Subject: Pneumatic stopper cylinders for our pallet conveyors

We build pallet conveyors, install them at assembly plants and run them under service contracts, so every failed part is our expense. We need pneumatic stopper cylinders in three sizes. Each stands upright in the track, raises a pin to stop a pallet, then drops it to release the pallet. We expect to use 1,500 of each size a year.

The pins travel 10, 20 and 30 mm and stop pallets of 12, 25 and 70 kg. The side blows are 1,320, 3,200 and 6,200 N, taken 5 mm below the raised tip. Each pin must move at 200 mm/s and drop at 2 bar with the belt still pushing the pallet against it (belt friction about 0.3). On the two larger sizes the same side of the pin must always face the pallet. Guides keep the 25 kg pallets square; the 70 kg ones can arrive skewed.

Air is filtered, 2 to 10 bar, with a 15 bar proof test. Halls are dry but dusty, -5 to 60 °C.

Our tracks are already drilled: two M5 screws 36 mm apart, four M6 on a 53 mm square, and four M8 on 93 x 55 mm. Hoses need M5 ports on the smallest and G1/8 on the others. On the largest they come from the side or the end, depending on the line. Pin position must be readable by our 4 mm round magnetic switches on the two smaller sizes, and by a switch holder with M4 screws on the largest.

With the pin down, height is limited to 85, 140 and 165 mm, and the footprint to 55 x 40, 80 x 80 and 130 x 85 mm. A set of three should weigh no more than 3.3 kg, because fitters carry spares along the line.

Seals wear first. We want to change the pin's seal with hand tools, on the largest size without taking it off the track. Our target is 240 euros per set, ex works.

**Design reasoning**

**The blow, not the lift, sets the sizes**

Lifting a bare pin takes little force. The side blow is the real load, so I start there. On the middle size, 3,200 N lands 34 mm above the guide's mouth, a moment of 109 N m. A usual 32 mm bore cylinder has a 12 mm rod, and 109 N m would stress it to 640 MPa (section modulus 170 mm³). It would bend.

One way out is a thick pin in its own guide with a standard cylinder below. That cylinder is about 60 mm high. Coupling (10), travel (20), guide (30), cover and exposed tip (20) bring the stack to 140 mm, the whole allowance, before any mounting plate. So the piston rod itself becomes the pin, and I make it thick: 12, 20 and 32 mm in bores of 20, 32 and 50.

The two larger rods need a flat to keep them facing the pallet, and the flat weakens them. At the flatted section the 32 size has a modulus of about 630 mm³ and sees 172 MPa. The 50 size has about 2,300 mm³ and sees 96 MPa, before the notch effect at the flat's end. Deeper in the guide these two rods are round. With the reaction at mid-guide they see 202 and 100 MPa there, and the plain 12 mm rod sees 155 MPa. C45 yields above 300 MPa, so none bends under a single blow. Their fatigue life isn't shown yet. The rods are turned, induction hardened, ground and chromed. The flat faces the pallet, so the unbroken round side bears in the guide.

Each rod runs in a bought PTFE-lined bush, 20 mm long on the smallest and 30 mm on the others. Above the 20's bush a bought wiper snaps into the cover and keeps grit off the lining. It costs 4 mm of height. An acetal wear ring near the piston takes the opposite reaction. With the load at mid-bush, the 50 size puts 6,200 x 110/58.5 = 11.7 kN on the bush, or 12 MPa over 32 x 30 mm. The wear ring gets 5.5 kN, or 9 MPa over 50 x 12. On the 32 size the narrower ring sees 21 MPa, the highest of the three.

**Dropping under a leaning pallet**

A 70 kg pallet on a moving belt leans with about 206 N. Adding the tip, bush and ring contacts gives 775 N of rubbing load. At a friction of 0.15 that resists with 116 N. Air at 2 bar on the 50 piston's rod side pulls with 232 N. The same sum gives 43 N against 98 N on the 32, and 15 N against 40 N on the 20. Seal friction has to fit in the remainder, with the wiper's drag on the 20.

A return spring is the alternative. On the 32, one as strong as the air would leave 63 of the 161 N that raise the pin. Its solid length would add height, and it is one more part to break. I use air both ways.

**Three bodies, one moving link**

The moving links share one plan. The rod's stepped end passes through an aluminium piston and centres a spacer, and one cap screw clamps both against the shoulder. The piston carries the seal. The spacer carries a ring magnet and the wear ring. A nitrile pad in each outer face ends the stroke, with a gap that lets air under it. Pistons, spacers and wear rings are turned, and the pads are die cut. One pattern for three sizes serves the price and the spares store.

The bodies differ because the mountings do.

The 20 body is a sawn 6063 extrusion, blind bored, so it needs no bottom cover. The switch slot comes with the profile. A turned cover screws in by an M22 x 1 thread and is locked by a set screw.

The 32 needs a wide flange on a narrow barrel. Milled from one billet, 67 x 69.5 x 88 mm, it would start at over 1 kg of aluminium, most of it chips. I split it into an extruded barrel with eight switch slots and a gravity die cast A356 flange. Both ports sit in the flange. Drillings lead the air through two small O-rings into a rib on the barrel. Four M6 screws pass through the rod cover and flange into the barrel. The blow tilts the cover with at most 3,200 x 62 mm = 198 N m, about 2.5 kN on each far screw. An M6 of class 8.8 has a proof load of 11.6 kN. The bottom cover is turned and held by a circlip.

The 50 has a cast housing with a closed floor and a window with switch pads. A seal running in a cast bore would meet any pore the cutter opens, so a hard anodised tube lines it. The tube stands on a hard square gasket that four long M5 screws squeeze. That clamp must beat the 618 N that the 15 bar proof test puts on the tube's end area, π/4 x (55² - 50²). I estimate 1 kN, still to be tested. The cast flange has two port pairs, side and end, and the unused pair is plugged.

Gravity dies suit 1,500 a year: the tools are modest and the walls are sound enough for air. They ask for draft, and for 1.5 mm of stock on machined faces. Iron would have 2.7 times the density and break the mass limit.

**Keeping the flat toward the pallet**

Guides keep the 32's pallets square, so its key only stops the rod from drifting round. It is an acetal strip in a slot across the boss, held by two M3 screws and changed in a minute. The rod's flat runs out in a 30 degree ramp, because it dips into the bush when the rod is down and a step would scrape the lining.

A skewed 70 kg pallet can hit the flat's edge, 12.4 mm off centre: 6,200 N x 12.4 mm = 77 N m. A round ring held by a 2 mm pin would put 3.9 kN across 3.1 mm², over 1,200 MPa. So the steel key ring has a hexagon, 37 mm across flats, in a pocket of the guide cover. The pin only keeps it from lifting, and its hole in the ring is 2.6 mm so that the hexagon bears first.

**Building and repairing**

Each rod is stacked with its piston and spacer first. On the 32 the bottom cover goes in, then the rod from above, flange, rod cover and key. On the 20 the rod drops into the block and the cover screws down over it. On the 50 the order is gasket, tube, rod, flange with its screws from below, rod seal, then guide cover.

That last order is deliberate. Six screws release the 50's guide cover from above, and the rod seal lies open in the flange. A fitting sleeve takes the new seal past the flat. On the 32 the cover screws also hold the barrel, so the barrel must be supported or the unit taken out. There are no cables on the cylinders. Hoses, valves and switches are the customer's.

**Check against the brief**

- Travel 10, 20 and 30 mm: met.
- Blows: the rods hold a single one by calculation, at up to 202 MPa against 300. Fatigue has to be worked out, above all at the root of the 50's flat. The joint of rod and piston is to be tested: on the 50 the wear ring's reaction bends it with 5.5 kN x 33 mm, about 180 N m. The screw's clamp must first be calculated against that.
- 200 mm/s: to be tested. The 50 needs 393 cm³/s, which is 46 m/s in a 3.3 mm drilling.
- Dropping at 2 bar: to be tested. The friction of the seals and the 20's wiper is not measured. Against a flat face the seated upper pad would also keep the air off part of the piston at the start, on the 20 over half of it. There that would leave under 20 N against 15 N of rubbing, too little to count on with two seals and a wiper to move. So the face that each upper pad meets is turned to a 6 degree cone inside a 0.5 mm edge, and the squeezed pad springs back toward that edge when the lifting air is let out. A pad that rests on the edge alone covers 27 of the 20's 201 mm², which leaves 35 N. How far the pads spring back, and how they wear there, needs testing.
- Facing the pallet: to be tested on the 50, where 77 N m bears on hexagon flats less than 5 mm high. The pressure on their cast pocket comes first, by calculation. On the 32, not shown even for square pallets. I estimate the key holds 2.5 N m, which a full blow reaches 0.8 mm off centre, and the flat extends to 6.8 mm. It needs a stronger key, or your figure for how square the guides hold.
- 15 bar proof: to be tested. Hoop stress is about 29 MPa at the 50 tube's groove and 6 MPa behind the 32's switch slots.
- -5 to 60 °C: met by the materials. Nitrile serves from about -30 to 100 °C, acetal from -40 to 90 °C.
- Dust: missed on the 32 and 50, to be tested on the 20 with its wiper. The model has no wiper on the two larger rods, so grit can reach their bush linings. Before release each needs one shaped to the rod's flat. Its seat and its fixing beside the key have to be worked out, and its drag and height must go into the drop test and the rod stresses.
- Mounting holes and ports: met, with 5.5, 6.6 and 9 mm holes on your pitches, and M5 and G1/8 ports, on the 50 at side and end.
- Switches: to be tested. The small 20 magnet is bonded neodymium, because ferrite of that size would be weak.
- Height, pin down: met, 78, 125 and 147 mm. On the 32 and 50, 15 and 18 mm remain for the wipers.
- Footprint: met, 47 x 32, 67 x 69.5 and 115.3 x 73.8 mm, port plugs included.
- Mass: met, estimated at 2.9 kg.
- Seal change: met, in place, on the 50. To be tested on the 20, where the new seal must be folded in through a 12.4 mm bore, 12.5 mm deep, and on the 32, through 23 mm, 14 mm deep. If a fitter can't do it, the groove must move toward the cover's foot.
- 240 euros: not costed, and quotes are needed before release. The extrusions, gravity castings, bought bushes and common link serve it.

Other points are open. Only the cover's spigot locates the 32 flange, so the alignment of its duct O-rings needs a tolerance sum. The 50's flat ends in a step with a 0.5 mm root, which enters the bush on every stroke and can scrape its lining, so it needs a ramp. At 30 degrees, like the 32's, this would run 10 mm down the rod and reach the rod seal when the rod is down, so the key ring and tip must also sit higher, within the 18 mm left. Some screw heads sit close to walls, and the room for their washers and keys must be checked.

design.py (build123d, millimetres) builds the pieces and their assembly, and ends with product, the parts list, where each made piece names the folder of its shop programs. Part 1 of 2:

FILE: design.py
"""Pneumatic stopper cylinders with plain rod, double acting: 20 x 10, 32 x 20 and 50 x 30 (bore x stroke).

Each piece is built on its cylinder's axis with its underside at z = 0; a rod has its shoulder there.
Names that end in _z are heights above the unit's foot. The working ports of both flanges face -y.
"""
from dataclasses import dataclass
from math import ceil, cos, pi, radians, sin, sqrt, tan

from build123d import *


# ---------------------------------------------------------------- sizes of the whole family
fit, pilot_play, bush_grip = 0.04, 0.07, 0.05  # play of a finished rod and of a spigot, off the shaft; interference of a bush
chrome = 0.02  # a side; a rod's running length is drawn as ground, before its plating
lead = 0.5  # lead-in chamfer
edge = 0.3  # broken edge
ramp = 0.4  # radial rise of the 1 mm lead-in that a seal passes
draft_out, draft_in, cast_stock = 1.5, 2, 1.5  # gravity die castings: draft in degrees, and stock on machined faces
cast_edge, cast_corner = 0.6, 1.5
point_angle = 140
cord, cord_groove_w, cord_groove_depth = 1.5, 2, 1.2  # static O-rings, squeezed by 20%
face_cord, face_seat_depth = 1, 0.75  # O-rings where a passage crosses a joint
lip = 0.3  # preload at each edge of a sliding seal, which squeezes it by 11 to 23%
pad_t, pad_sink, pad_gap = 2.5, 1, 3  # cushion pads; the gap lets air under a seated pad
pad_proud = pad_t - pad_sink
pad_edge, pad_slope = 0.5, 6  # an upper pad meets a narrow edge, with a cone of so many degrees inside it, so that air gets under the pad
magnet_play, gland_play = 0.2, 0.4
seal_land, band_land, band_slit, band_play = 1.5, 2, 1.5, 0.1
stem_pilot, stem_gap = 2, 0.5  # the rod's stem centres the spacer and stops short of its web
flat_play = 0.2  # between a rod's flat and its key, so that the bush takes the pallet's blow
flat_overrun = 1.5  # the flat's end stays clear of the key when the upper pad is squeezed
rod_blend = 0.5  # roots of a rod's stem and flat
rod_room = 0.4  # a cover's bore beside the bush, over the rod
ball_grip, ball_sink = 0.08, 0.2  # ball plugs: interference, and depth under the face
coarse = {3: 0.5, 4: 0.7, 5: 0.8, 6: 1, 8: 1.25, 10: 1.5}
clearance = {3: 3.4, 4: 4.5, 5: 5.5, 6: 6.6, 8: 9, 10: 11}
# Ports are G1/8 to ISO 228-1 and ISO 16030 and seal on their milled pad; the walls are too thin for the taper tap of the NPT option
pipe_d, pipe_pitch, pipe_core = 9.73, 0.907, 8.8
pipe_depth, pipe_hole = 9.3, 10.8  # 7.4 of full thread behind the tap's lead of two turns
air_wall = 3  # casting between a port and the open air
port_pitch = 16
slot_mouth, slot_d, slot_sink, slot_r = 3.2, 4.2, 3, 0.5  # keyhole slots for 4 mm round cylinder switches
valve_screw = (16, 6)  # two M3 for a valve block, diagonal about each pair of ports
field_w, field_h, field_depth, field_at = 4, 4.5, 0.3, (17, 5.5)  # sunk fields on the other diagonal
UP, DOWN = Vector(0, 0, 1), Vector(0, 0, -1)
RIGHT, LEFT = Vector(1, 0, 0), Vector(-1, 0, 0)
BACK, FRONT = Vector(0, 1, 0), Vector(0, -1, 0)


@dataclass(frozen=True)
class Size:
    """What the three cylinders share in kind and differ in by number."""

    bore: int
    stroke: int
    raised: int
    rod: int
    tip_z: float  # rod down
    tip_chamfer: tuple  # radial, along
    floor_z: float  # floor of the lower chamber
    stem: int
    bolt: tuple  # thread, length
    bolt_seat: tuple  # diameter, depth
    piston_d: float
    piston_h: float
    seal_groove: tuple  # root diameter, width
    spacer_h: float
    magnet: tuple  # outside, inside, width
    band: tuple  # wear ring: thickness, width
    pad: tuple  # outside, inside
    bush: tuple  # outside, length
    bush_z: float
    gland: tuple  # rod seal groove: diameter, width
    gland_z: float
    pallet_kg: int
    blow_n: int
    washer: float = 0  # thickness, under the piston screw
    magnet_grade: tuple = ("ferrite", 0.0036)  # plastic-bonded; grams per mm3

    @property
    def roof_z(self):
        return self.floor_z + 2 * pad_proud + self.spacer_h + self.piston_h + self.stroke

    @property
    def spacer_z(self):
        return self.floor_z + pad_proud + self.raised

    @property
    def piston_z(self):
        return self.spacer_z + self.spacer_h

    @property
    def shoulder_z(self):
        return self.piston_z + self.piston_h - pad_sink

    @property
    def ground_d(self):
        return self.rod - fit - 2 * chrome

    @property
    def rod_length(self):
        return self.tip_z + self.raised - self.shoulder_z

    @property
    def stem_length(self):
        return self.piston_h - pad_sink + stem_pilot - stem_gap

    def push(self, mpa):
        return round(mpa * pi / 4 * self.bore**2)


S20 = Size(bore=20, stroke=10, raised=0, rod=12, tip_z=78, tip_chamfer=(0.7, 0.7), pallet_kg=12, blow_n=1320,
           magnet_grade=("neodymium", 0.0052),  # remanence 0.55 T, so that this small ring trips its switch
           floor_z=3.5, stem=7, bolt=(4, 10), bolt_seat=(8, 4.5), piston_d=19.6, piston_h=7, seal_groove=(14, 2.5),
           spacer_h=9, magnet=(18.5, 11, 3), band=(1, 3), pad=(18, 12), bush=(14, 20), bush_z=53.5, gland=(16, 3), gland_z=45)
S32 = Size(bore=32, stroke=20, raised=0, rod=20, tip_z=125, tip_chamfer=(1, 1.7), pallet_kg=25, blow_n=3200,
           floor_z=14, stem=12, bolt=(8, 16), bolt_seat=(14, 8), piston_d=31, piston_h=8, seal_groove=(24, 3.5),
           spacer_h=13, magnet=(29.5, 20, 5), band=(1.5, 4.5), pad=(29, 23), bush=(23, 30), bush_z=76, gland=(26, 4), gland_z=72)
# The lowered tip is level with the key ring's lugs. The upper pad lands on solid roof, outside the rod seal's seat.
S50 = Size(bore=50, stroke=30, raised=24, rod=32, tip_z=147, tip_chamfer=(1, 2), pallet_kg=70, blow_n=6200,
           floor_z=22.5, stem=18, bolt=(10, 20), washer=2, bolt_seat=(32, 16), piston_d=49, piston_h=17, seal_groove=(40, 4.5),
           spacer_h=25, magnet=(47, 38, 5), band=(1.5, 12), pad=(46.5, 40.5), bush=(36, 30), bush_z=105.5, gland=(40, 4), gland_z=100.5)


@dataclass
class Drilled:
    """A hole from `at` along `way`; depth is that of the full diameter. thread: major diameter, pitch, depth."""

    at: Vector
    way: Vector
    d: float
    depth: float
    thread: tuple = None
    flat: bool = False
    reamed: bool = False

    def __post_init__(self):
        self.at = Vector(self.at)


def tapped(at, way, m, length, depth=None, flat=False):
    pitch = coarse[m]
    return Drilled(at, way, round(m - pitch, 1), depth or length + 3 * pitch, (m, pitch, length), flat)


def counterbored(at, way, m, through, seat):
    return [Drilled(at, way, *seat, flat=True), Drilled(at, way, clearance[m], through + lead)]


def ball_plugged(at, way, ball, d, depth):
    """A cross drilling whose mouth is reamed for a pressed ball, which stops on the step between the two."""
    seat = ball_sink + ball / 2 + sqrt(ball**2 - d**2) / 2
    return [Drilled(at, way, d, depth), Drilled(at, way, ball - ball_grip, ceil(10 * seat) / 10, flat=True, reamed=True)]


def dowel_hole(at, way, d, depth):
    return [Drilled(at, way, round(d) - 0.2, depth + 1.5), Drilled(at, way, d, depth, flat=True, reamed=True)]


def port_pair(middle, way):
    """Two ports side by side with the two screw holes of a valve block."""
    across = way.cross(UP)
    ports = [Drilled(middle + across * (k * port_pitch / 2), way, pipe_core, pipe_hole, (pipe_d, pipe_pitch, pipe_depth), flat=True) for k in (-1, 1)]
    return ports + [tapped(middle + (across * valve_screw[0] + UP * valve_screw[1]) * k, way, 3, 4.5, 5.5) for k in (-1, 1)]


def field_places(middle, way):
    return [Plane(middle + (way.cross(UP) * field_at[0] - UP * field_at[1]) * k, way.cross(UP), -way) for k in (-1, 1)]


def corners(x, y):
    return [(x / 2, y / 2), (-x / 2, y / 2), (-x / 2, -y / 2), (x / 2, -y / 2)]


def polar(r, degrees):
    return r * cos(radians(degrees)), r * sin(radians(degrees))


# ---------------------------------------------------------------- size 20
body_l, body_w, body_h, body_flats = 47, 32, 52, 38  # a square on its diagonal, with all four corners cut
body_mount_pitch, body_mount_seat = 36, (9, 7)
body_port_way, body_port_offset = Vector(-1, 1, 0).normalized(), 3
body_port_z, body_lock_z = (5, 30.5), 42
body_port_depth, body_feed_d = 5.5, 2.5  # ports: M5 x 0.8
body_slot_angle = 135  # one switch slot, in the face opposite the ports
collar_d, collar_h = 25, 2  # the cover's collar is sunk flush, centres it and seats all round
collar_z = body_h - collar_h
nose_thread, nose_pitch, nose_thread_l, nose_relief = 22, 1, 6, 1.5  # under the collar
runout_d, runout_w = 22.3, 4.5  # the tap's lead runs out in this undercut, and the set screw's hole opens into it
runout_z = collar_z - nose_thread_l - runout_w
body_core_l = 13
boss20_d, boss20_h, boss20_flats = 24, 26, 22
wiper20_z, wiper20 = 74, (16, 3)  # the wiper's groove, above the bush: diameter, width
lock_groove_d, lock_groove_w, lock20 = 19, 4, (4, 6)
spigot_groove = 2.5  # O-ring groove above the end of a cover's spigot


def on_port_face(z):
    return body_port_way * (-body_flats / 2) + body_port_way.cross(UP) * body_port_offset + UP * z


body_mount_holes = [h for k in (-1, 1) for h in counterbored((k * body_mount_pitch / 2, 0, body_h), DOWN, 5, body_h, body_mount_seat)]
body_side_holes = [
    *[tapped(on_port_face(z), body_port_way, 5, body_port_depth, body_port_depth + 1.5) for z in body_port_z],
    *[Drilled(on_port_face(z), body_port_way, body_feed_d, 11) for z in body_port_z],
    tapped(on_port_face(body_lock_z), body_port_way, 4, 12, 13.5),
]

# ---------------------------------------------------------------- size 32
barrel_w, barrel_h, barrel_round = 45, 66, 59.5
rib_root, rib_tip, rib_y = 14, 13, 27
slot_pitch = 20
tie_pitch, tie_screw, washer_t = 34, (6, 40), 1.6
plug_seat_d, plug_seat_z = 34, 9
clip_groove_d, clip_groove_w, clip_z, clip_t = 35.7, 1.6, 2, 1.5  # groove for a DIN 472 circlip in a 34 bore
plug_z, plug_hollow = clip_z + clip_groove_w, (24, 7)
plug_collar, plug_groove = plug_seat_d - 0.1, 1.5
plug_lock_x, plug_lock_z, lock32 = -3.5, 6, (3, 6)
duct_x, duct_y, duct_d, duct_ring, ball32 = 4.5, -21, 2.7, 3.5, 3  # air ducts down the rib
feed_low_z, feed_high_z = 15.5, 57
link_x, link_h = 6, 7.5  # from each port to its duct, 3 under the rod cover's seat
flange32_w, flange32_h, flange32_r, flange32_bore = 67, 19, 3, 32.1
mount32_pitch, mount32_seat = 53, (11, 6.5)
pad32_w, pad32_h, pad32_y, pad32_r = 40, 18, 36, 2
nest_w, nest_r, nest_depth = 44.6, 3.2, 7  # the rod cover's seat
side_notch_w, back_notch_w, notch_depth = 20.5, 31, 6
lug_circle, lug_reach, lug_h = 60, 17, 3
side_hole_pitch, side_hole_h, pivot_h, pivot_spot = 30, 14, 6, (9, 1)
cover32_w, cover32_h, cover32_corner, boss32_d, boss32_h, boss32_blend = 44, 16, 2.5, 36, 18, 1
key_y, key_w, key_h, key_round, key_play, key_screw_pitch, key_screw = 7.5, 7, 5, 37.5, 0.2, 22, (3, 12)
key_washer_t = 1
cover32_z = barrel_h + flange32_h - nest_depth
boss32_top_z = cover32_z + cover32_h + boss32_h
flat32_y = key_y - flat_play
flat32_length = S32.tip_z - boss32_top_z + key_h + S32.stroke + flat_overrun
flat32_slope = 30  # the flat runs out in a ramp, so that no step scrapes the bush
tie_places = corners(tie_pitch, tie_pitch)
key_places = [(k * key_screw_pitch / 2, key_y + key_w / 2) for k in (-1, 1)]
ports32 = Vector(0, -pad32_y, flange32_h / 2)
barrel_plug_mouths = [(Vector(-duct_x, -rib_y, feed_high_z), BACK), (Vector(duct_x, -rib_y, feed_low_z), BACK), (Vector(duct_x, duct_y, 0), UP)]

barrel_holes = [
    *[tapped((x, y, barrel_h), DOWN, 6, 12) for x, y in tie_places],
    Drilled((-duct_x, duct_y, barrel_h), DOWN, duct_d, barrel_h - feed_high_z + 1.5),  # to the upper chamber
    Drilled((duct_x, duct_y, barrel_h), DOWN, 3, 35),  # to the lower chamber, drilled from both ends
    *ball_plugged(*barrel_plug_mouths[2], ball32, duct_d, 31.5),
    *[h for mouth in barrel_plug_mouths[:2] for h in ball_plugged(*mouth, ball32, duct_d, 13)],
    tapped((plug_lock_x, -rib_y, plug_lock_z), BACK, 3, 12, 13),
]
flange32_holes = [
    *[h for x, y in corners(mount32_pitch, mount32_pitch) for h in counterbored((x, y, flange32_h), DOWN, 6, flange32_h, mount32_seat)],
    *[Drilled((x, y, flange32_h - nest_depth), DOWN, clearance[6], flange32_h - nest_depth + lead) for x, y in tie_places],
    *port_pair(ports32, BACK),
    *[Drilled((k * link_x, -pad32_y, link_h), BACK, duct_d, pad32_y + duct_y + 1) for k in (-1, 1)],
    *[Drilled((k * duct_x, duct_y, 0), UP, duct_d, link_h + 1) for k in (-1, 1)],
    *[Drilled((k * duct_x, duct_y, 0), UP, duct_ring + 2 * face_cord, face_seat_depth, flat=True) for k in (-1, 1)],
    *[tapped((-way.X * flange32_w / 2, k * side_hole_pitch / 2, side_hole_h), way, 5, 7, 9) for way in (LEFT, RIGHT) for k in (-1, 1)],
    *[Drilled((-way.X * flange32_w / 2, 0, pivot_h), way, *pivot_spot, flat=True) for way in (LEFT, RIGHT)],
    *[tapped((-way.X * flange32_w / 2, 0, pivot_h), way, 5, 10) for way in (LEFT, RIGHT)],
]
cover32_base, cover32_top = cover32_z - S32.roof_z, boss32_top_z - S32.roof_z
cover32_holes = [
    *[Drilled((x, y, cover32_base + cover32_h), DOWN, clearance[6], cover32_h + lead) for x, y in tie_places],
    *[tapped((x, y, cover32_top - key_h), DOWN, 3, 7.5) for x, y in key_places],
]
key_holes = [Drilled((k * key_screw_pitch / 2, 0, key_h), DOWN, clearance[3], key_h + lead) for k in (-1, 1)]

# ---------------------------------------------------------------- size 50
housing_l, housing_w, housing_h, housing_corner = 68, 64, 93, 5.5
tube_d, tube_land = 55, 1  # the housing's bore bears the tube over its whole length
# The housing screws squeeze a hard square ring under the tube by a fifth. It seals the lower end, and its 1 kN keeps
# the upper end on the flange against the 412 N that 1 MPa puts on it
gasket_w, gasket_h = 2, 1.6
window_w, window_z, window_r, window_step = 42, (28, 89), 1, (0.7, 9)
switch_pad_w, switch_pad_h, switch_pad_sink, switch_lip = 10.5, 18, 1, 1.5
label_w, label_z, label_depth = 49, (6, 22), 0.3
recess_w, recess_h, recess_depth, recess_blend = 34, 65, 2, 1.2
sump_d, sump_z = 36, 7  # cored out of the floor
housing_screw, housing_screw_seat, housing_screw_places = (5, 90), (9, 13), corners(51, 52)
dowel, dowel_sunk, dowel_fit, dowel_places = (4, 10), 6, 0.03, [(29, 16), (-29, -19)]  # unlike, so that the housing goes on one way only
riser_x, riser_y, riser_d, riser_ring, riser_plug = 27, -17.5, 4, 4.5, (5, 6)  # duct to the lower chamber, in the thick corner
cross_y, cross_z, cross_depth, ball50 = -14.5, 11.5, 27, 4  # into the sump; it opens the duct's flank behind the ball's seat
flange50_l, flange50_w, flange50_h, skirt_h, flange50_r = 112, 73.5, 20, 12, (2.5, 5.5)
flange50_top = skirt_h + flange50_h
mount50_pitch, mount50_seat = (93, 55), (14.5, 5.5)
rim_h, rim_half = 6, [(35, -26), (27, -34), (-28, -34), (-35.5, -26), (-39, -25.5)]
bridge_h, bridge_x, bridge_w, bridge_slope = 2, (-38, -20), 48, 30  # raised part of the rim, on both sides of the cover's tab
fork_w, fork_x = 34, -39.5  # the open end of the flange
well_depth, well_d, well_w, land_h, land_d, land_w = 7.5, 72, 56, 0.5, 66, 50  # the guide cover stands on a machined land
well_end_half = [(0, -28), (27, -28), (32, -23), (36.5, -23), (38.5, -19), (42.5, -16)]
shelf_depth, shelf_half = 2, [(10, -30.5), (25.5, -30.5), (32.5, -23.5), (37, -23.5), (39, -19.5), (43, -17), (51, -17)]
shelf_block, shelf_block_at = (9, 8, 1.2), (48, 15.5)  # over the upper valve screw
stud_x, stud_d = 48.5, 10
rim_hole_at, rim_hole = (-27.5, -28.5), (2, 4)  # pin hole in the rim
pad50_w, pad50_h, pad50_proud, front_ports_x = 43, 19, 0.25, 19
ports50_front = Vector(front_ports_x, -flange50_w / 2 - pad50_proud, skirt_h + flange50_h / 2)
ports50_end = Vector(flange50_l / 2 + pad50_proud, 0, ports50_front.Z)
bench_x, bench_y = (3, 38), ports50_front.Y + pipe_hole + air_wall  # a bench in the well backs the front ports
bench_cut_x, bench_cut_d = (-22.5, 30), 8  # its flank is milled with the land
gallery_d, gallery_h, drop_d = 3.3, 19.7, 3.3
main_gallery_d = 4  # the riser and an end gallery open into it, and are deburred through it from the front port
drops = [(front_ports_x - port_pitch / 2, -22), (23.5, port_pitch / 2)]  # into the upper chamber
port_plug_l, port_plug_proud, port_plug_key = 8, 3, 25.4 * 3 / 16
guide_d, guide_w, guide_h, guide_tab_x, guide_tab_w = 69.5, 53.5, 24, 39, 16
guide_circle, guide_angles, guide_screw, guide_screw_seat = 53, (0, 45, 135, 180, 225, 315), (6, 30), (11, 6.2)
ejector_circle, ejector_angles, ejector_d, ejector_depth = 56, (22.5, 157.5, 202.5, 337.5), 5.5, 0.3
ejector_places = [polar(ejector_circle / 2, a) for a in ejector_angles] + corners(19, 45)
ring_d, ring_h, ring_lug_w, ring_lug_reach, ring_lug_h, ring_relief_d = 40, 6, 12, 18.5, 5, 3
# The key ring seats on its round rim. A hexagon under the rim passes the rod's torque to the cover: 77 N m when the blow meets the flat's edge
ring_rim_h, ring_hex, ring_hex_r, ring_pocket_depth = 1.2, 37, 10, 6.3
# A radial spring dowel keeps the ring from lifting. The play in the ring's hole spares it the torque, and it is driven on through to free the ring
ring_pin, ring_pin_hole, ring_pin_y = (2, 8), 2.6, 17.5
ring_undercut = 2  # room for the end of the rod's flat
flat50_x = 10
land_top = flange50_top - well_depth + land_h
guide_z = housing_h + land_top
# The guide cover's spigot passes the pallet's blow into the flange, and its end closes the rod seal's groove
guide_spigot_d, guide_spigot_z = S50.gland[0], S50.gland_z + S50.gland[1]
guide_base = guide_z - guide_spigot_z
guide_top = guide_base + guide_h
guide_step_y, guide_step_h = bench_y + 0.3, flange50_top - shelf_depth - land_top + 1  # clears the bench
ring_z = guide_z + guide_h - ring_h
flat50_length = S50.tip_z + S50.stroke - ring_z - ring_undercut + flat_overrun
flange50_roof = S50.roof_z - housing_h
tube_z = S50.floor_z + gasket_h
tube_length = S50.roof_z - tube_z
guide_places = [polar(guide_circle / 2, a) for a in guide_angles]
switch_places = [(k * (window_w - switch_pad_w) / 2, z + k * switch_pad_h / 2) for k, z in zip((1, -1), window_z)]
cross_mouth = Vector(housing_l / 2 - recess_depth, cross_y, cross_z)

housing_holes = [
    *[Drilled((x, y, 0), UP, *housing_screw_seat, flat=True) for x, y in housing_screw_places],
    *[Drilled((x, y, z), way, clearance[housing_screw[0]], housing_h / 2 + lead) for x, y in housing_screw_places for z, way in ((0, UP), (housing_h, DOWN))],
    *[Drilled((riser_x, riser_y, z), way, riser_d, housing_h / 2 + lead) for z, way in ((0, UP), (housing_h, DOWN))],
    tapped((riser_x, riser_y, 0), UP, riser_plug[0], 8, 9.5),
    *[h for x, y in dowel_places for h in dowel_hole((x, y, housing_h), DOWN, dowel[0] - dowel_fit, dowel_sunk)],
    *ball_plugged(cross_mouth, LEFT, ball50, 3.7, cross_depth),
    *[tapped((x, switch_pad_sink - housing_w / 2, z), BACK, 4, 4, 5.2) for x, z in switch_places],
]
flange50_holes = [
    *[h for x, y in corners(*mount50_pitch) for h in counterbored((x, y, flange50_top), DOWN, 8, flange50_h, mount50_seat)],
    *[tapped((x, y, land_top), DOWN, 6, 14, 16) for x, y in guide_places],
    tapped((stud_x, 0, flange50_top), DOWN, 4, 4, 5.2),
    Drilled((*rim_hole_at, flange50_top + rim_h), DOWN, *rim_hole),
    *port_pair(ports50_front, BACK),
    *port_pair(ports50_end, LEFT),
    Drilled((drops[0][0], ports50_front.Y, gallery_h), BACK, gallery_d, drops[0][1] - ports50_front.Y + 1),
    Drilled((ports50_end.X, drops[1][1], gallery_h), LEFT, gallery_d, ports50_end.X - drops[1][0] + 1),
    Drilled((riser_x, ports50_front.Y, gallery_h), BACK, main_gallery_d, -port_pitch / 2 - ports50_front.Y + 1),
    Drilled((ports50_end.X, -port_pitch / 2, gallery_h), LEFT, gallery_d, ports50_end.X - riser_x + 1),
    *[Drilled((x, y, flange50_roof), UP, drop_d, gallery_h + lead - flange50_roof) for x, y in drops],
    Drilled((riser_x, riser_y, 0), UP, drop_d, gallery_h + lead),
    Drilled((riser_x, riser_y, 0), UP, riser_ring + 2 * face_cord, face_seat_depth, flat=True),
    *[tapped((x, y, 0), UP, housing_screw[0], 11.5, 13) for x, y in housing_screw_places],
    *[h for x, y in dowel_places for h in dowel_hole((x, y, 0), UP, dowel[0] + dowel_fit, dowel[1] - dowel_sunk + 1)],
]
guide_holes = [
    *[h for x, y in guide_places for h in counterbored((x, y, guide_top), DOWN, 6, guide_h, guide_screw_seat)],
    Drilled((0, guide_w / 2, guide_top - ring_h / 2), FRONT, ring_pin[0], guide_w / 2 - ring_pin_y),
]
ring_bore, ring_flat_x = S50.rod + 2 * flat_play, flat50_x + flat_play
ring_holes = [
    *[Drilled((ring_flat_x - 0.5, k * (sqrt(ring_bore**2 / 4 - ring_flat_x**2) - 0.5), ring_h), DOWN, ring_relief_d, ring_h + lead) for k in (-1, 1)],
    Drilled((0, ring_d / 2, ring_h / 2), FRONT, ring_pin_hole, (ring_d - ring_bore) / 2 + lead),
]


# ---------------------------------------------------------------- features that many pieces use
def half_section(points):
    """The sketch of a turned piece, from (diameter, height) corners."""
    with BuildSketch(Plane.XZ) as sketch:
        Polygon(*[(d / 2, z) for d, z in points], align=None)
    return sketch.sketch


def groove(d, root, z, width):
    """Corners of a groove in a diameter, going up."""
    return [(d, z), (root, z), (root, z + width), (d, z + width)]


def cord_groove(seat, z):
    return groove(seat - pilot_play, seat - 2 * cord_groove_depth, z, cord_groove_w)


def pad_stop(s, bore, z=0):
    """Corners of the face that an upper pad meets, from the pad's edge in to a bore."""
    rim, mouth = s.pad[0] - 2 * pad_edge, bore + 2 * edge
    rise = (rim - mouth) / 2 * tan(radians(pad_slope))
    return [(rim, z), (mouth, z + rise), (bore, z + rise + edge)]


def both_sides(half):
    return half + [(x, -y) for x, y in reversed(half)]


def sharp(sketch):
    """The corners of a sketch, without the point where a circle closes."""
    return sketch.vertices().filter_by(lambda v: abs(v.Y) > 1e-6)


def switch_slot():
    """The keyhole of a cylinder switch, about the switch's axis and open toward +x."""
    with BuildSketch() as sketch:
        Circle(slot_d / 2)
        Rectangle(2 * slot_sink, slot_mouth, align=(Align.MIN, Align.CENTER))
    return sketch.sketch


def cutters(holes):
    """The room that each drilled hole takes."""
    rooms = []
    for hole in holes:
        tip = 0 if hole.flat else hole.d / 2 / tan(radians(point_angle / 2))
        mouth = [(hole.thread[0], 0), (hole.thread[0], hole.thread[2]), (hole.d, hole.thread[2])] if hole.thread else [(hole.d, 0)]
        with BuildPart() as room:
            revolve(half_section([(0, 0), *mouth, (hole.d, hole.depth), (0, hole.depth + tip)]))
        rooms.append(room.part.moved(Plane(hole.at, z_dir=hole.way).location))
    return rooms


def fields(middle, way):
    with BuildPart() as sunk:
        with BuildSketch(*field_places(middle, way)):
            RectangleRounded(field_w, field_h, 0.5)  # round corners
        extrude(amount=-field_depth)
    return sunk.part


# ---------------------------------------------------------------- the moving link of every size
def rod_outline(s):
    d, stem, (radial, along) = s.ground_d, s.stem - fit, s.tip_chamfer
    return [(stem - 2 * edge, -s.stem_length), (stem, edge - s.stem_length), (stem, 0), (d - 2 * edge, 0), (d, edge), (d, s.rod_length - along), (d - 2 * radial, s.rod_length)]


def rod_hole(s):
    web = s.spacer_h - s.bolt_seat[1] - stem_pilot + stem_gap
    return tapped((0, 0, -s.stem_length), UP, s.bolt[0], s.bolt[1] - web + 2 * coarse[s.bolt[0]])


def rod(s, flat_way=None, flat_at=0, flat_length=0, flat_slope=0):
    with BuildPart() as piece:
        revolve(half_section([(0, -s.stem_length), *rod_outline(s), (0, s.rod_length)]))
        fillet(piece.edges().filter_by(GeomType.CIRCLE).filter_by_position(Axis.Z, -0.01, 0.01).sort_by(SortBy.RADIUS)[0], rod_blend)
        add(cutters([rod_hole(s)]), mode=Mode.SUBTRACT)
        if flat_way:  # the key runs on this flat, which stays above the rod seal
            with BuildSketch(Plane(flat_way * flat_at + UP * s.rod_length, flat_way, flat_way.cross(UP))):
                RectangleRounded(s.rod, 2 * flat_length, rod_blend, align=(Align.MIN, Align.CENTER))
                if flat_slope:
                    Polygon((0, 0), (0, -flat_length), (s.rod, -flat_length - s.rod / tan(radians(flat_slope))), align=None)
            extrude(amount=s.rod, both=True, mode=Mode.SUBTRACT)
    return piece.part


def piston_outside(s):
    return [(s.piston_d - 2 * edge, 0), (s.piston_d, edge), *groove(s.piston_d, s.seal_groove[0], seal_land, s.seal_groove[1]), (s.piston_d, s.piston_h - edge), (s.piston_d - 2 * edge, s.piston_h)]


def piston_inside(s):
    seat, ring = s.piston_h - pad_sink, s.stem + 2 * cord_groove_depth
    return [(s.stem, 0), (s.stem, seat - cord_groove_w), (ring, seat - cord_groove_w), (ring, seat - edge), (ring + 2 * edge, seat), (s.pad[0], seat), (s.pad[0], s.piston_h)]


def spacer_outside(s):
    hub, step = s.magnet[1] - magnet_play, s.spacer_h - s.magnet[2] - magnet_play
    band = groove(s.piston_d, s.bore - band_play - 2 * s.band[0], band_land, s.band[1] + band_play)
    return [(s.piston_d - 2 * edge, 0), (s.piston_d, edge), *band, (s.piston_d, step), (hub, step), (hub, s.spacer_h - edge), (hub - 2 * edge, s.spacer_h)]


def spacer_inside(s):
    (seat, depth), hole, web = s.bolt_seat, clearance[s.bolt[0]], s.spacer_h - stem_pilot
    return [(s.pad[0], 0), (s.pad[0], pad_sink), (seat, pad_sink), (seat, depth), (hole, depth), (hole, web), (s.stem, web), (s.stem, s.spacer_h - edge), (s.stem + 2 * edge, s.spacer_h)]


def turned(outside, inside):
    """A hollow turned piece from its two outlines, both going up."""
    with BuildPart() as piece:
        revolve(half_section(outside + inside[::-1]))
    return piece.part


def split_ring(outside, inside, height, gap):
    with BuildPart() as piece:
        with BuildSketch():
            Circle(outside / 2)
            Circle(inside / 2, mode=Mode.SUBTRACT)
            Rectangle(gap, outside, align=(Align.CENTER, Align.MAX), mode=Mode.SUBTRACT)
        extrude(amount=height)
    return piece.part


def piston(s):
    return turned(piston_outside(s), piston_inside(s))


def spacer(s):
    return turned(spacer_outside(s), spacer_inside(s))


def wear_ring(s):
    return split_ring(s.bore - band_play, s.bore - band_play - 2 * s.band[0], s.band[1], band_slit)


def cushion_pad(s):
    return split_ring(*s.pad, pad_t, pad_gap)


# ---------------------------------------------------------------- pieces of size 20
def body_outline():
    with BuildSketch() as sketch:
        Rectangle(body_l, body_w)
        Rectangle(body_flats, body_flats, rotation=45, mode=Mode.INTERSECT)
        fillet(sketch.vertices(), 1)
        with PolarLocations(body_flats / 2 - slot_sink, 1, start_angle=body_slot_angle):
            add(switch_slot(), mode=Mode.SUBTRACT)
        fillet(sketch.vertices().sort_by_distance(polar(body_flats / 2, body_slot_angle))[:4], slot_r)
    return sketch.sketch


def body_inside():
    core, core_z, thread_z = nose_thread - nose_pitch, body_h - body_core_l, collar_z - nose_thread_l
    bore = [(S20.bore, S20.floor_z), (S20.bore, core_z - nose_pitch / 2 / tan(radians(30))), (core, core_z)]
    thread = [(core, runout_z), (runout_d, runout_z), (runout_d, thread_z), (nose_thread, thread_z), (nose_thread, collar_z)]
    return [*bore, *thread, (collar_d, collar_z), (collar_d, body_h - edge), (collar_d + 2 * edge, body_h)]


def make_body_20():
    with BuildPart() as piece:
        extrude(body_outline(), amount=body_h)
        chamfer(piece.edges().filter_by(Plane.XY), edge)
        revolve(half_section([(0, S20.floor_z), *body_inside(), (0, body_h)]), mode=Mode.SUBTRACT)
        add(cutters(body_mount_holes + body_side_holes), mode=Mode.SUBTRACT)
    return piece.part


def cover20_inside():
    """Rod clearance, seal groove, bush seat and wiper groove."""
    free, bush, seat, top = S20.rod + rod_room, S20.bush[0], S20.bush_z - S20.roof_z, body_h + boss20_h - S20.roof_z
    gland = groove(free, S20.gland[0], S20.gland_z - S20.roof_z, S20.gland[1])
    wiper = groove(bush, wiper20[0], wiper20_z - S20.roof_z, wiper20[1])
    return [*pad_stop(S20, free), *gland, (free, seat), (bush, seat), *wiper, (bush, top - lead), (bush + 2 * lead, top)]


def cover20_outside():
    pilot, shoulder = S20.bore - pilot_play, collar_z - S20.roof_z
    top, start, relief = shoulder + collar_h + boss20_h, shoulder - nose_thread_l, nose_thread - 1.5 * nose_pitch
    lock = groove(pilot, lock_groove_d, start - lock_groove_w, lock_groove_w)
    thread = [(pilot, start), (nose_thread, start + 0.6 * nose_pitch), *groove(nose_thread, relief, shoulder - nose_relief, nose_relief)]
    collar = [(collar_d - fit, shoulder), (collar_d - fit, shoulder + collar_h), (boss20_d, shoulder + collar_h)]
    return [(pilot - 2 * ramp, 0), (pilot, 1), *cord_groove(S20.bore, spigot_groove), *lock, *thread, *collar, (boss20_d, top - lead), (boss20_d - 2 * lead, top)]


def make_rod_cover_20():
    with BuildPart() as piece:
        revolve(half_section(cover20_outside() + cover20_inside()[::-1]))
        with BuildSketch(Plane.XY.offset(body_h - S20.roof_z)):  # spanner flats
            Rectangle(boss20_d, 2 * boss20_d)
            Rectangle(boss20_d, boss20_flats, mode=Mode.SUBTRACT)
        extrude(amount=boss20_h, mode=Mode.SUBTRACT)
    return piece.part


def make_rod_20():
    return rod(S20)


def make_piston_20():
    return piston(S20)


def make_spacer_20():
    return spacer(S20)


def make_wear_ring_20():
    return wear_ring(S20)


def make_cushion_pad_20():
    return cushion_pad(S20)


# ---------------------------------------------------------------- pieces of size 32
def barrel_outline():
    with BuildSketch() as sketch:
        Rectangle(barrel_w, barrel_w)
        Circle(barrel_round / 2, mode=Mode.INTERSECT)
        Polygon((-rib_root / 2, -barrel_w / 2), (-rib_tip / 2, -rib_y), (rib_tip / 2, -rib_y), (rib_root / 2, -barrel_w / 2), align=None)
        with PolarLocations(barrel_w / 2 - slot_sink, 4), GridLocations(0, slot_pitch, 1, 2):
            add(switch_slot(), mode=Mode.SUBTRACT)
        fillet(sketch.vertices(), slot_r)
    return sketch.sketch


def barrel_inside():
    clip = groove(plug_seat_d, clip_groove_d, clip_z, clip_groove_w)
    rise = lead / tan(radians(30))
    return [(plug_seat_d + 2 * lead, 0), (plug_seat_d, rise), *clip, (plug_seat_d, plug_seat_z), (S32.bore + 2 * lead, plug_seat_z), (S32.bore, plug_seat_z + rise), (S32.bore, barrel_h - rise), (S32.bore + 2 * lead, barrel_h)]


def make_barrel_32():
    with BuildPart() as piece:
        extrude(barrel_outline(), amount=barrel_h)
        revolve(half_section([(0, 0), *barrel_inside(), (0, barrel_h)]), mode=Mode.SUBTRACT)
        with Locations(*tie_places):  # the screw ports run through the profile
            Hole(barrel_holes[0].d / 2)
        add(cutters(barrel_holes), mode=Mode.SUBTRACT)
    return piece.part


def nest_outline(stock=0):
    with BuildSketch() as sketch:
        RectangleRounded(nest_w - 2 * stock, nest_w - 2 * stock, nest_r)
    return sketch.sketch


def flange_32_casting():
    """The flange as its die forms it, with stock on the underside, the port pad and the nest."""
    parting, top = Plane.XY.offset(-cast_stock), Plane.XY.offset(flange32_h)
    face, root = -pad32_y - cast_stock, 1 - flange32_w / 2
    with BuildPart() as piece:
        with BuildSketch(parting):
            RectangleRounded(flange32_w, flange32_w, flange32_r)
        extrude(amount=flange32_h + cast_stock, taper=draft_out)
        fillet(piece.edges().group_by(Axis.Z)[-1], cast_edge)
        with BuildPart() as pad:  # for the ports
            with BuildSketch(parting):
                Polygon((-pad32_w / 2, face), (pad32_w / 2, face), (pad32_w / 2 + 2, root), (-pad32_w / 2 - 2, root), align=None)
            extrude(amount=pad32_h + cast_stock, taper=draft_out)
            fillet(pad.edges().group_by(Axis.Z)[-1].sort_by(SortBy.LENGTH)[:2], pad32_r)
        with BuildSketch(top) as lugs:  # centring lugs
            Circle(lug_circle / 2)
            Rectangle(2 * lug_circle, 2 * lug_reach, mode=Mode.INTERSECT)
            fillet(sharp(lugs), cast_corner)
        extrude(amount=lug_h, taper=2 * draft_in)
        fillet(piece.edges().group_by(Axis.Z)[-1], cast_edge)
        for plane, width, both in ((Plane.YZ, side_notch_w, True), (Plane.XZ, back_notch_w, False)):
            with BuildSketch(plane), Locations((0, flange32_h - notch_depth)):  # notches in both sides and in the back
                Trapezoid(width, 2 * notch_depth, 90 - draft_in, rotation=180, align=(Align.CENTER, Align.MAX))
            extrude(amount=-flange32_w, both=both, mode=Mode.SUBTRACT)
        with BuildPart(mode=Mode.SUBTRACT) as nest:
            extrude(top.offset(lug_h) * nest_outline(cast_stock), amount=cast_stock - nest_depth - lug_h, taper=draft_in)
            fillet(nest.edges().group_by(Axis.Z)[0], cast_corner)
    return piece.part


def make_flange_32():
    floor = flange32_h - nest_depth
    with BuildPart() as piece:
        add(flange_32_casting())
        split(bisect_by=Plane.XY)
        split(bisect_by=Plane(ports32, z_dir=BACK))
        extrude(Plane.XY.offset(floor) * nest_outline(), amount=nest_depth + lug_h, mode=Mode.SUBTRACT)
        revolve(half_section([(0, 0), (flange32_bore, 0), (flange32_bore, floor - lead), (flange32_bore + 2 * lead, floor), (0, floor)]), mode=Mode.SUBTRACT)
        add(cutters(flange32_holes), mode=Mode.SUBTRACT)
        add(fields(ports32, BACK), mode=Mode.SUBTRACT)
    return piece.part


def cover32_outline():
    with BuildSketch() as sketch:
        Rectangle(cover32_w, cover32_w)
        chamfer(sketch.vertices(), cover32_corner)
    return sketch.sketch


def cover32_spigot():
    pilot = S32.bore - pilot_play
    return [(pilot - 2 * ramp, 0), (pilot, 1), *cord_groove(S32.bore, spigot_groove), (pilot, cover32_base)]


def cover32_inside():
    """The bush is pressed in from below, up to a lip that closes the boss round the rod; the seal's groove lies under it."""
    free, bush, stop = S32.rod + rod_room, S32.bush[0], S32.bush_z + S32.bush[1] - S32.roof_z
    gland = groove(bush, S32.gland[0], S32.gland_z - S32.roof_z, S32.gland[1])
    return [*pad_stop(S32, bush), *gland, (bush, stop), (free, stop), (free, cover32_top - lead), (free + 2 * lead, cover32_top)]


def make_rod_cover_32():
    shoulder = cover32_base + cover32_h
    with BuildPart() as piece:
        extrude(Plane.XY.offset(cover32_base) * cover32_outline(), amount=cover32_h)
        chamfer(piece.edges().group_by(Axis.Z)[-1], edge)
        with BuildSketch(Plane.XY.offset(shoulder)):
            Circle(boss32_d / 2)
        extrude(amount=boss32_h)
        fillet(piece.edges().filter_by(GeomType.CIRCLE).sort_by(Axis.Z)[0], boss32_blend)
        chamfer(piece.edges().sort_by(Axis.Z)[-1], lead)
        revolve(half_section([(0, 0), *cover32_spigot(), (0, cover32_base)]))
        revolve(half_section([(0, 0), *cover32_inside(), (0, cover32_top)]), mode=Mode.SUBTRACT)
        with Locations((0, key_y, cover32_top)):  # slot for the key
            Box(boss32_d, key_w, key_h, align=(Align.CENTER, Align.MIN, Align.MAX), mode=Mode.SUBTRACT)
        add(cutters(cover32_holes), mode=Mode.SUBTRACT)
    return piece.part


def bottom_cover_outside():
    collar, pilot, step, top = plug_collar, S32.bore - pilot_play, plug_seat_z - plug_z, S32.floor_z - plug_z
    return [(collar - 2 * edge, 0), (collar, edge), (collar, step), (pilot, step), *cord_groove(S32.bore, step + plug_groove), (pilot, top - 1), (pilot - 2 * ramp, top)]


def make_bottom_cover_32():
    hollow_d, hollow_h = plug_hollow
    return turned(bottom_cover_outside(), [(hollow_d, 0), (hollow_d, hollow_h), (0, hollow_h), (0, S32.floor_z - plug_z)])


def key_outline():
    with BuildSketch() as sketch:
        Rectangle(key_round, key_w - key_play)
        with Locations((0, -key_y - key_w / 2)):
            Circle(key_round / 2, mode=Mode.INTERSECT)
        fillet(sketch.vertices(), 0.5)
    return sketch.sketch


def make_key_32():
    with BuildPart() as piece:
        extrude(key_outline(), amount=key_h)
        chamfer(piece.edges().group_by(Axis.Z)[0], edge)
        add(cutters(key_holes), mode=Mode.SUBTRACT)
    return piece.part


def make_rod_32():
    return rod(S32, BACK, flat32_y, flat32_length, flat32_slope)


def make_piston_32():
    return piston(S32)


def make_spacer_32():
    return spacer(S32)


def make_wear_ring_32():
    return wear_ring(S32)


def make_cushion_pad_32():
    return cushion_pad(S32)


# ---------------------------------------------------------------- pieces of size 50
def housing_outline(stock=0):
    with BuildSketch() as sketch:
        Rectangle(housing_l + 2 * stock, housing_w + 2 * stock)
        chamfer(sketch.vertices(), housing_corner)
        fillet(sketch.vertices(), 1.5)
    return sketch.sketch


def sump():
    with BuildPart() as room:
        with BuildSketch(Plane.XY.offset(S50.floor_z + cast_stock)):
            Circle(sump_d / 2)
        extrude(amount=sump_z - S50.floor_z - cast_stock, taper=draft_in)
        fillet(room.edges().sort_by(Axis.Z)[0], 2)
    return room.part


def housing_50_casting():
    """The housing as its die and four slides form it, without the bore and with stock on both ends."""
    front = Plane((0, -housing_w / 2, 0), (1, 0, 0), (0, -1, 0))
    low, high = window_z
    with BuildPart() as piece:
        extrude(Plane.XY.offset(-cast_stock) * housing_outline(), amount=housing_h + 2 * cast_stock)
        with BuildSketch(front):  # window, down to the switch pads
            with Locations((0, (low + high) / 2)):
                RectangleRounded(window_w + 0.2, high - low + 0.2, window_r)
        extrude(amount=-switch_pad_sink, taper=draft_in, mode=Mode.SUBTRACT)
        with BuildSketch(front.offset(-switch_pad_sink)):  # a lip on each pad squares the switch holder
            with Locations(*[(x + k * window_r, z + k * (switch_pad_h / 2)) for k, (x, z) in zip((1, -1), switch_places)]):
                Rectangle(switch_pad_w + 3 * window_r, 2 * switch_lip)
        extrude(amount=switch_pad_sink, taper=draft_in)
        for inset, depth in ((0, window_step[1]), (window_step[0], 0.3 * housing_w)):  # the side walls step in next to the tube
            with BuildSketch(front) as opening:
                with Locations((0, (low + high) / 2)):
                    Rectangle(window_w - 2 * inset, high - low)
                with Locations(*switch_places):
                    Rectangle(switch_pad_w, switch_pad_h, mode=Mode.SUBTRACT)
                fillet(opening.vertices(), window_r)
            extrude(amount=-depth, taper=draft_in, mode=Mode.SUBTRACT)
        with BuildSketch(front):  # field for the rating label
            with Locations((0, sum(label_z) / 2)):
                RectangleRounded(label_w, label_z[1] - label_z[0], window_r)
        extrude(amount=-label_depth, taper=20, mode=Mode.SUBTRACT)
        for way in (LEFT, RIGHT):
            with BuildSketch(Plane(way * housing_l / 2, UP, way)):  # side recess, open at the foot
                RectangleRounded(2 * recess_h, recess_w, window_r)
            extrude(amount=-recess_depth, taper=2 * draft_in, mode=Mode.SUBTRACT)
            side = piece.faces().sort_by(Axis((0, 0, 0), way))[-1]
            fillet(side.edges().filter_by(lambda e: abs(e.center().Y) < recess_w / 2 + edge and e.center().Z < recess_h + edge), recess_blend)
        add(sump(), mode=Mode.SUBTRACT)
    return piece.part


def make_housing_50():
    rise = lead / tan(radians(30))
    with BuildPart() as piece:
        add(housing_50_casting())
        split(bisect_by=Plane.XY)
        split(bisect_by=Plane.XY.offset(housing_h), keep=Keep.BOTTOM)
        chamfer(piece.edges().group_by(Axis.Z)[-1], edge)
        revolve(half_section([(0, S50.floor_z), (tube_d, S50.floor_z), (tube_d, housing_h - rise), (tube_d + 2 * lead, housing_h), (0, housing_h)]), mode=Mode.SUBTRACT)
        add(cutters(housing_holes), mode=Mode.SUBTRACT)
    return piece.part


def tube_outside():
    d = tube_d - pilot_play
    return [(d - 2 * edge, 0), (d, edge), *cord_groove(tube_d, tube_length - tube_land - cord_groove_w), (d, tube_length - edge), (d - 2 * edge, tube_length)]


def tube_inside():
    return [(S50.bore + 2 * ramp, 0), (S50.bore, 1), (S50.bore, tube_length - 1), (S50.bore + 2 * ramp, tube_length)]


def make_tube_50():
    return turned(tube_outside(), tube_inside())


def land_outline():
    with BuildSketch() as sketch:
        Circle(land_d / 2)
        with Locations((0, bench_y)):
            Rectangle(2 * land_d, land_w / 2 - bench_y, align=(Align.CENTER, Align.MIN), mode=Mode.INTERSECT)
        fillet(sharp(sketch), 6)
    return sketch.sketch


def flange_50_casting():
    """The flange as its die forms it, with stock on the skirt, the underside, the port pads, the land and the bench."""
    crown_h = rim_h + bridge_h
    underside, crown = Plane.XY.offset(skirt_h - cast_stock), Plane.XY.offset(flange50_top + crown_h)
    with BuildPart() as piece:
        with BuildSketch(underside) as plate:
            Rectangle(flange50_l, flange50_w)
            fillet(plate.vertices().group_by(Axis.X)[0], flange50_r[0])
            fillet(plate.vertices().group_by(Axis.X)[-1], flange50_r[1])
        extrude(amount=flange50_h + cast_stock, taper=draft_out)
        fillet(piece.edges().group_by(Axis.Z)[-1], cast_edge)
        extrude(underside * housing_outline(cast_stock), amount=-skirt_h, taper=draft_out)
        fillet(piece.faces().filter_by(Plane.XY).sort_by(Axis.Z)[1].inner_wires()[0].edges(), cast_corner)
        with BuildSketch(underside):  # port pads
            with Locations((ports50_front.X, ports50_front.Y - cast_stock)):
                Rectangle(pad50_w, 3, align=(Align.CENTER, Align.MIN))
            with Locations((ports50_end.X + cast_stock, 0)):
                Rectangle(3, pad50_w, align=(Align.MAX, Align.CENTER))
        extrude(amount=pad50_h + cast_stock, taper=draft_out)
        with BuildSketch(Plane.XY.offset(flange50_top)) as rim:
            Polygon(*both_sides(rim_half)[::-1], align=None)
            fillet(rim.vertices(), cast_corner)
        extrude(amount=rim_h, taper=draft_in)
        fillet(piece.edges().group_by(Axis.Z)[-1], cast_edge)
        with BuildSketch(Plane.YZ.offset(bridge_x[0])), Locations((0, flange50_top + rim_h)):
            Trapezoid(bridge_w, bridge_h, bridge_slope, align=(Align.CENTER, Align.MIN))
        extrude(amount=bridge_x[1] - bridge_x[0])
        with BuildPart(mode=Mode.SUBTRACT) as shelf:  # shallow pocket over the end ports
            with BuildSketch(crown) as outline:
                Polygon(*both_sides(shelf_half), align=None)
                fillet(outline.vertices(), cast_corner + 0.5)
            extrude(amount=-crown_h - shelf_depth, taper=draft_in)
            fillet(shelf.edges().group_by(Axis.Z)[0], 1)
        with BuildPart(mode=Mode.SUBTRACT) as well:  # for the guide cover, open toward the fork
            with BuildSketch(crown) as outline:
                Circle(well_d / 2)
                Rectangle(2 * well_d, well_w, mode=Mode.INTERSECT)
                Polygon(*both_sides(well_end_half), align=None)
                Rectangle(flange50_l / 2, guide_tab_w + 3, align=(Align.MAX, Align.CENTER))
                fillet(outline.vertices(), cast_corner + 1)
            extrude(amount=-crown_h - well_depth, taper=draft_in)
            fillet(well.edges().group_by(Axis.Z)[0], cast_corner)
        with BuildSketch(crown):  # fork
            with Locations((fork_x, 0)):
                RectangleRounded(flange50_l / 2, fork_w, cast_corner, align=(Align.MAX, Align.CENTER))
        extrude(amount=-crown_h - flange50_h - cast_stock, taper=draft_out, mode=Mode.SUBTRACT)
        floor = Plane.XY.offset(flange50_top - well_depth)
        with BuildSketch(floor):  # tapped stud for accessories
            with Locations((stud_x, 0)):
                Circle(stud_d / 2)
        extrude(amount=well_depth, taper=draft_in)
        with BuildSketch(Plane.XY.offset(flange50_top - shelf_depth)), Locations(shelf_block_at):
            RectangleRounded(*shelf_block[:2], 1)
        extrude(amount=shelf_block[2], taper=draft_in)
        with BuildSketch(floor), Locations((bench_x[0], bench_y + cast_stock)):
            RectangleRounded(bench_x[1] - bench_x[0], pipe_hole, cast_corner, align=(Align.MIN, Align.MAX))
        extrude(amount=well_depth - shelf_depth, taper=draft_in)
        extrude(floor * land_outline(), amount=land_h + cast_stock, taper=draft_in)
    return piece.part


def make_flange_50():
    rise = ramp / tan(radians(30))
    tube_seat = [(0, 0), (tube_d + 2 * ramp, 0), (tube_d, rise), (tube_d, flange50_roof)]
    free, floor = S50.rod + rod_room, S50.gland_z - housing_h
    rod_bore = [*pad_stop(S50, free, flange50_roof), (free, floor)]
    seal_seat = [(guide_spigot_d, floor), (guide_spigot_d, land_top - rise), (guide_spigot_d + 2 * ramp, land_top)]
    with BuildPart() as piece:
        add(flange_50_casting())
        for face in (Plane.XY, Plane(ports50_front, z_dir=BACK), Plane(ports50_end, z_dir=LEFT)):
            split(bisect_by=face)
        with BuildSketch():  # mounting face, and the skirt flush with the housing
            Rectangle(2 * flange50_l, 2 * flange50_w)
            add(housing_outline(), mode=Mode.SUBTRACT)
        extrude(amount=skirt_h, mode=Mode.SUBTRACT)
        with BuildSketch(Plane.XY.offset(land_top)):  # land, and the bench's flank
            add(land_outline())
            with Locations((sum(bench_cut_x) / 2, bench_y + bench_cut_d / 2)):
                SlotCenterToCenter(bench_cut_x[1] - bench_cut_x[0], bench_cut_d)
        extrude(amount=well_depth, mode=Mode.SUBTRACT)
        chamfer(piece.edges().group_by(Axis.Z)[0], edge)
        revolve(half_section([*tube_seat, *rod_bore, *seal_seat, (0, land_top)]), mode=Mode.SUBTRACT)
        add(cutters(flange50_holes), mode=Mode.SUBTRACT)
        add([fields(ports50_front, BACK), fields(ports50_end, LEFT)], mode=Mode.SUBTRACT)
    return piece.part


def guide_outline():
    with BuildSketch() as sketch:
        Circle(guide_d / 2)
        Rectangle(2 * guide_d, guide_w, mode=Mode.INTERSECT)
        Rectangle(guide_tab_x, guide_tab_w, align=(Align.MAX, Align.CENTER))
        fillet(sharp(sketch), 1.2)
    return sketch.sketch


def guide_cover_50_casting():
    """The cover as its die forms it, without the bore and with stock on the underside and the spigot."""
    underside = Plane.XY.offset(guide_base - cast_stock)
    with BuildPart() as piece:
        extrude(underside * guide_outline(), amount=guide_h + cast_stock, taper=draft_out)
        fillet(piece.edges().group_by(Axis.Z)[-1], 0.5)
        with BuildSketch(Plane.XY.offset(guide_top)):  # ejector seats
            with Locations(*ejector_places):
                Circle(ejector_d / 2)
        extrude(amount=-ejector_depth, taper=20, mode=Mode.SUBTRACT)
        with BuildSketch(underside):  # spigot
            Circle(guide_spigot_d / 2 + cast_stock)
        extrude(amount=-guide_base, taper=draft_out)
        fillet(piece.edges().filter_by(GeomType.CIRCLE).filter_by(lambda e: e.is_closed).group_by(Axis.Z)[1], cast_corner)
    return piece.part


def guide_spigot_outline():
    with BuildSketch() as sketch:
        Circle((guide_spigot_d - pilot_play) / 2)
    return sketch.sketch


def ring_hexagon(play=0):
    """With a corner toward the dowel"""
    with BuildSketch() as sketch:
        RegularPolygon((ring_hex - play) / 2, 6, major_radius=False, rotation=90)
        fillet(sketch.vertices(), ring_hex_r)
    return sketch.sketch


def make_guide_cover_50():
    free, bush, stop = S50.rod + rod_room, S50.bush[0], S50.bush_z - guide_spigot_z
    floor, seat = guide_top - ring_pocket_depth, guide_top - ring_rim_h
    bush_seat = [(free, 0), (free, stop), (bush, stop), (bush, floor - edge), (bush + 2 * edge, floor)]
    ring_seat = [(bush + 2 * edge, seat), (ring_d, seat), (ring_d, guide_top - edge), (ring_d + 2 * edge, guide_top)]
    with BuildPart() as piece:
        add(guide_cover_50_casting())
        split(bisect_by=Plane.XY)
        with BuildSketch():  # underside and spigot
            Circle(2 * guide_tab_x)
            add(guide_spigot_outline(), mode=Mode.SUBTRACT)
        extrude(amount=guide_base, mode=Mode.SUBTRACT)
        chamfer(piece.faces().filter_by(Plane.XY).sort_by(Axis.Z)[1].outer_wire().edges(), lead)  # clears the well's blend
        with Locations((0, guide_step_y, guide_base)):
            Box(guide_d, guide_w, guide_step_h, align=(Align.CENTER, Align.MAX, Align.MIN), mode=Mode.SUBTRACT)
        chamfer(piece.edges().group_by(Axis.Z)[0], edge)
        revolve(half_section([(0, 0), *bush_seat, *ring_seat, (0, guide_top)]), mode=Mode.SUBTRACT)
        extrude(Plane.XY.offset(floor) * ring_hexagon(), amount=ring_pocket_depth, mode=Mode.SUBTRACT)
        add(cutters(guide_holes), mode=Mode.SUBTRACT)
    return piece.part


def ring_opening():
    with BuildSketch() as sketch:
        Circle(ring_bore / 2)
        with Locations((ring_flat_x, 0)):
            Rectangle(ring_d, ring_d, align=(Align.MIN, Align.CENTER), mode=Mode.SUBTRACT)
    return sketch.sketch

def ring_lugs():
    """Three lugs that stand around the rod's round side."""
    with BuildSketch() as sketch:
        with PolarLocations(ring_lug_reach, 3, start_angle=90, angular_range=270):
            Rectangle(5, ring_lug_w, align=(Align.MAX, Align.CENTER))
    return sketch.sketch


def make_key_ring_50():
    with BuildPart() as piece:
        extrude(ring_hexagon(pilot_play), amount=ring_h - ring_rim_h)
        chamfer(piece.edges().group_by(Axis.Z)[0], lead)
        with BuildSketch(Plane.XY.offset(ring_h - ring_rim_h)):  # rim
            Circle((ring_d - pilot_play) / 2)
        extrude(amount=ring_rim_h)
        chamfer(piece.edges().group_by(Axis.Z)[-1], edge)
        extrude(Plane.XY.offset(ring_h) * ring_lugs(), amount=ring_lug_h)
        chamfer(piece.edges().group_by(Axis.Z)[-1], lead)
        extrude(ring_opening(), amount=ring_h + ring_lug_h, mode=Mode.SUBTRACT)
        Cylinder(ring_bore / 2, ring_undercut, align=(Align.CENTER, Align.CENTER, Align.MIN), mode=Mode.SUBTRACT)
        add(cutters(ring_holes), mode=Mode.SUBTRACT)
    return piece.part


def make_rod_50():
    return rod(S50, RIGHT, flat50_x, flat50_length)


def make_piston_50():
    return piston(S50)


def make_spacer_50():
    return spacer(S50)


def make_wear_ring_50():
    return wear_ring(S50)


def make_cushion_pad_50():
    return cushion_pad(S50)


# ---------------------------------------------------------------- bought parts
def make_cap_screw(m, length):
    """ISO 4762."""
    head, key = {4: (7, 3), 5: (8.5, 4), 6: (10, 5), 8: (13, 6), 10: (16, 8)}[m]
    tip = min(0.12 * m, 0.6)
    with BuildPart() as piece:
        revolve(half_section([(0, -length), (m - 2 * tip, -length), (m, tip - length), (m, 0), (head, 0), (head, 0.9 * m), (0.9 * head, m), (0, m)]))
        with BuildSketch(Plane.XY.offset(m)):
            RegularPolygon(key / 2, 6, major_radius=False)
        extrude(amount=-0.55 * m, mode=Mode.SUBTRACT)
    return piece.part


def make_set_screw(m, length, key=None):
    """ISO 4026; also a hexagon socket pipe plug."""
    tip = min(0.12 * m, 0.6)
    with BuildPart() as piece:
        revolve(half_section([(0, -length), (m - 2 * tip, -length), (m, tip - length), (m, -tip / 2), (m - tip, 0), (0, 0)]))
        with BuildSketch():
            RegularPolygon((key or m / 2) / 2, 6, major_radius=False)
        extrude(amount=-0.4 * length, mode=Mode.SUBTRACT)
    return piece.part


def make_pan_screw(m, length):
    """ISO 7045, M3."""
    head_d, head_h = 5.6, 2.4
    with BuildPart() as piece:
        revolve(half_section([(0, -length), (m - 0.7, -length), (m, 0.35 - length), (m, 0), (head_d, 0), (head_d, head_h), (0, head_h)]))
        fillet(piece.edges().filter_by(GeomType.CIRCLE).sort_by(Axis.Z)[-1], 1.4)
        with BuildSketch(Plane.XY.offset(head_h)):
            Rectangle(m, 0.7)
            Rectangle(0.7, m)
        extrude(amount=-1.5, mode=Mode.SUBTRACT)
    return piece.part


def make_lock_washer():
    """DIN 7980, M6, pressed flat."""
    return split_ring(9.9, 6.1, washer_t, 0.5)


def make_key_washer():
    """DIN 7980, M3, pressed flat."""
    return split_ring(5.6, 3.1, key_washer_t, 0.3)


def make_piston_washer():
    """ISO 7089, M10."""
    return turned([(20, 0), (20, S50.washer)], [(10.5, 0), (10.5, S50.washer)])


def make_dowel(d, length):
    """ISO 2338."""
    with BuildPart() as piece:
        Cylinder(d / 2, length, align=(Align.CENTER, Align.CENTER, Align.MIN))
        chamfer(piece.edges().filter_by(GeomType.CIRCLE), d / 10)
    return piece.part


def make_spring_dowel(d, length):
    """ISO 8752, 2.3 to 2.4 across when free, drawn all but closed to its hole."""
    outside, inside, slit = d + dowel_fit, 0.6 * d, 0.1 * d
    with BuildPart() as piece:
        add(turned([(d - edge, 0), (outside, lead), (outside, length - lead), (d - edge, length)], [(inside, 0), (inside, length)]))
        Box(d, slit, length, align=(Align.MIN, Align.CENTER, Align.MIN), mode=Mode.SUBTRACT)
    return piece.part


def make_circlip():
    """DIN 472, 34 x 1.5, as it lies in its groove."""
    with BuildPart() as piece:
        with BuildSketch():
            Circle(clip_groove_d / 2)
            with Locations((0, 0.8)):
                Circle(clip_groove_d / 2 - 2.5, mode=Mode.SUBTRACT)
            with PolarLocations(15, 2, start_angle=65, angular_range=100):
                Circle(2.6)
                Circle(1.25, mode=Mode.SUBTRACT)
            Polygon((0, 0), polar(clip_groove_d, 74), polar(clip_groove_d, 106), align=None, mode=Mode.SUBTRACT)
        extrude(amount=clip_t)
    return piece.part


def make_o_ring(bore, section):
    with BuildPart() as piece:
        Torus((bore + section) / 2, section / 2)
    return piece.part


def make_tube_gasket():
    """Square ring, at its free height."""
    inside = tube_d - 2 * gasket_w
    return turned([(tube_d, 0), (tube_d, gasket_w)], [(inside, 0), (inside, gasket_w)])


def make_ball(d):
    with BuildPart() as piece:
        Sphere(d / 2)
    return piece.part


def make_bush(s):
    """ISO 3547 wrapped bush, with the bore that it has once pressed in."""
    d, length = s.bush[0] + bush_grip, s.bush[1]
    return turned([(d - 2 * edge, 0), (d, 0.8), (d, length - 0.8), (d - 2 * edge, length)], [(s.rod + 2 * edge, 0), (s.rod, edge), (s.rod, length - edge), (s.rod + 2 * edge, length)])


def make_magnet(s):
    outside, inside, width = s.magnet
    return turned([(outside, 0), (outside, width)], [(inside + 2 * edge, 0), (inside, edge), (inside, width - edge), (inside + 2 * edge, width)])


def make_piston_seal(s):
    """Double-acting compact seal, a waisted section with a bead at each edge; its middle plane is z = 0."""
    root, width = s.seal_groove
    depth = (s.bore - root) / 2 + 2 * lip
    with BuildPart() as piece:
        with BuildSketch(Plane.XZ), Locations(((s.bore + root) / 4, 0)):
            SlotOverall(depth, width - 0.3)
            with GridLocations(0, 1.2 * width, 1, 2):
                Circle(width / 4, mode=Mode.SUBTRACT)
        revolve()
    return piece.part


def make_rod_seal(s):
    """U-cup with its lips down, toward the pressure."""
    (outside, width), inside = s.gland, s.rod
    middle, notch, height = (outside + inside) / 2, (outside - inside) / 6, width - gland_play
    lips = [(inside - 2 * lip, 0.6), (inside, 0), (middle - notch, 0), (middle, height / 2), (middle + notch, 0), (outside, 0), (outside + 2 * lip, 0.6)]
    with BuildPart() as piece:
        revolve(half_section([*lips, (outside - 0.2, height), (inside + 0.2, height)]))
    return piece.part


def make_wiper_20():
    """Snap-in wiper with its lip up, toward the dust."""
    (outside, width), inside = wiper20, S20.rod
    height, free = width - gland_play, inside + rod_room
    wiping = [(free + 1, height), (free, width), (inside - 2 * lip, width), (free, height / 2)]
    with BuildPart() as piece:
        revolve(half_section([(free, 0), (outside, 0), (outside, height), *wiping]))
    return piece.part


# ---------------------------------------------------------------- assembly
def facing(at, way):
    """The place of a screw that is driven along `way`."""
    return Plane(at, z_dir=-way).location


def bearing_on(d, offset, m):
    """How far from the axis the flat point of an off-centre set screw meets a diameter."""
    return sqrt(d**2 / 4 - (abs(offset) - 0.38 * m) ** 2)


def ring_for(root):
    """Bore and cord of the stock O-ring next under a diameter, so that it sits stretched."""
    return ceil(2 * root) / 2 - 0.5, cord
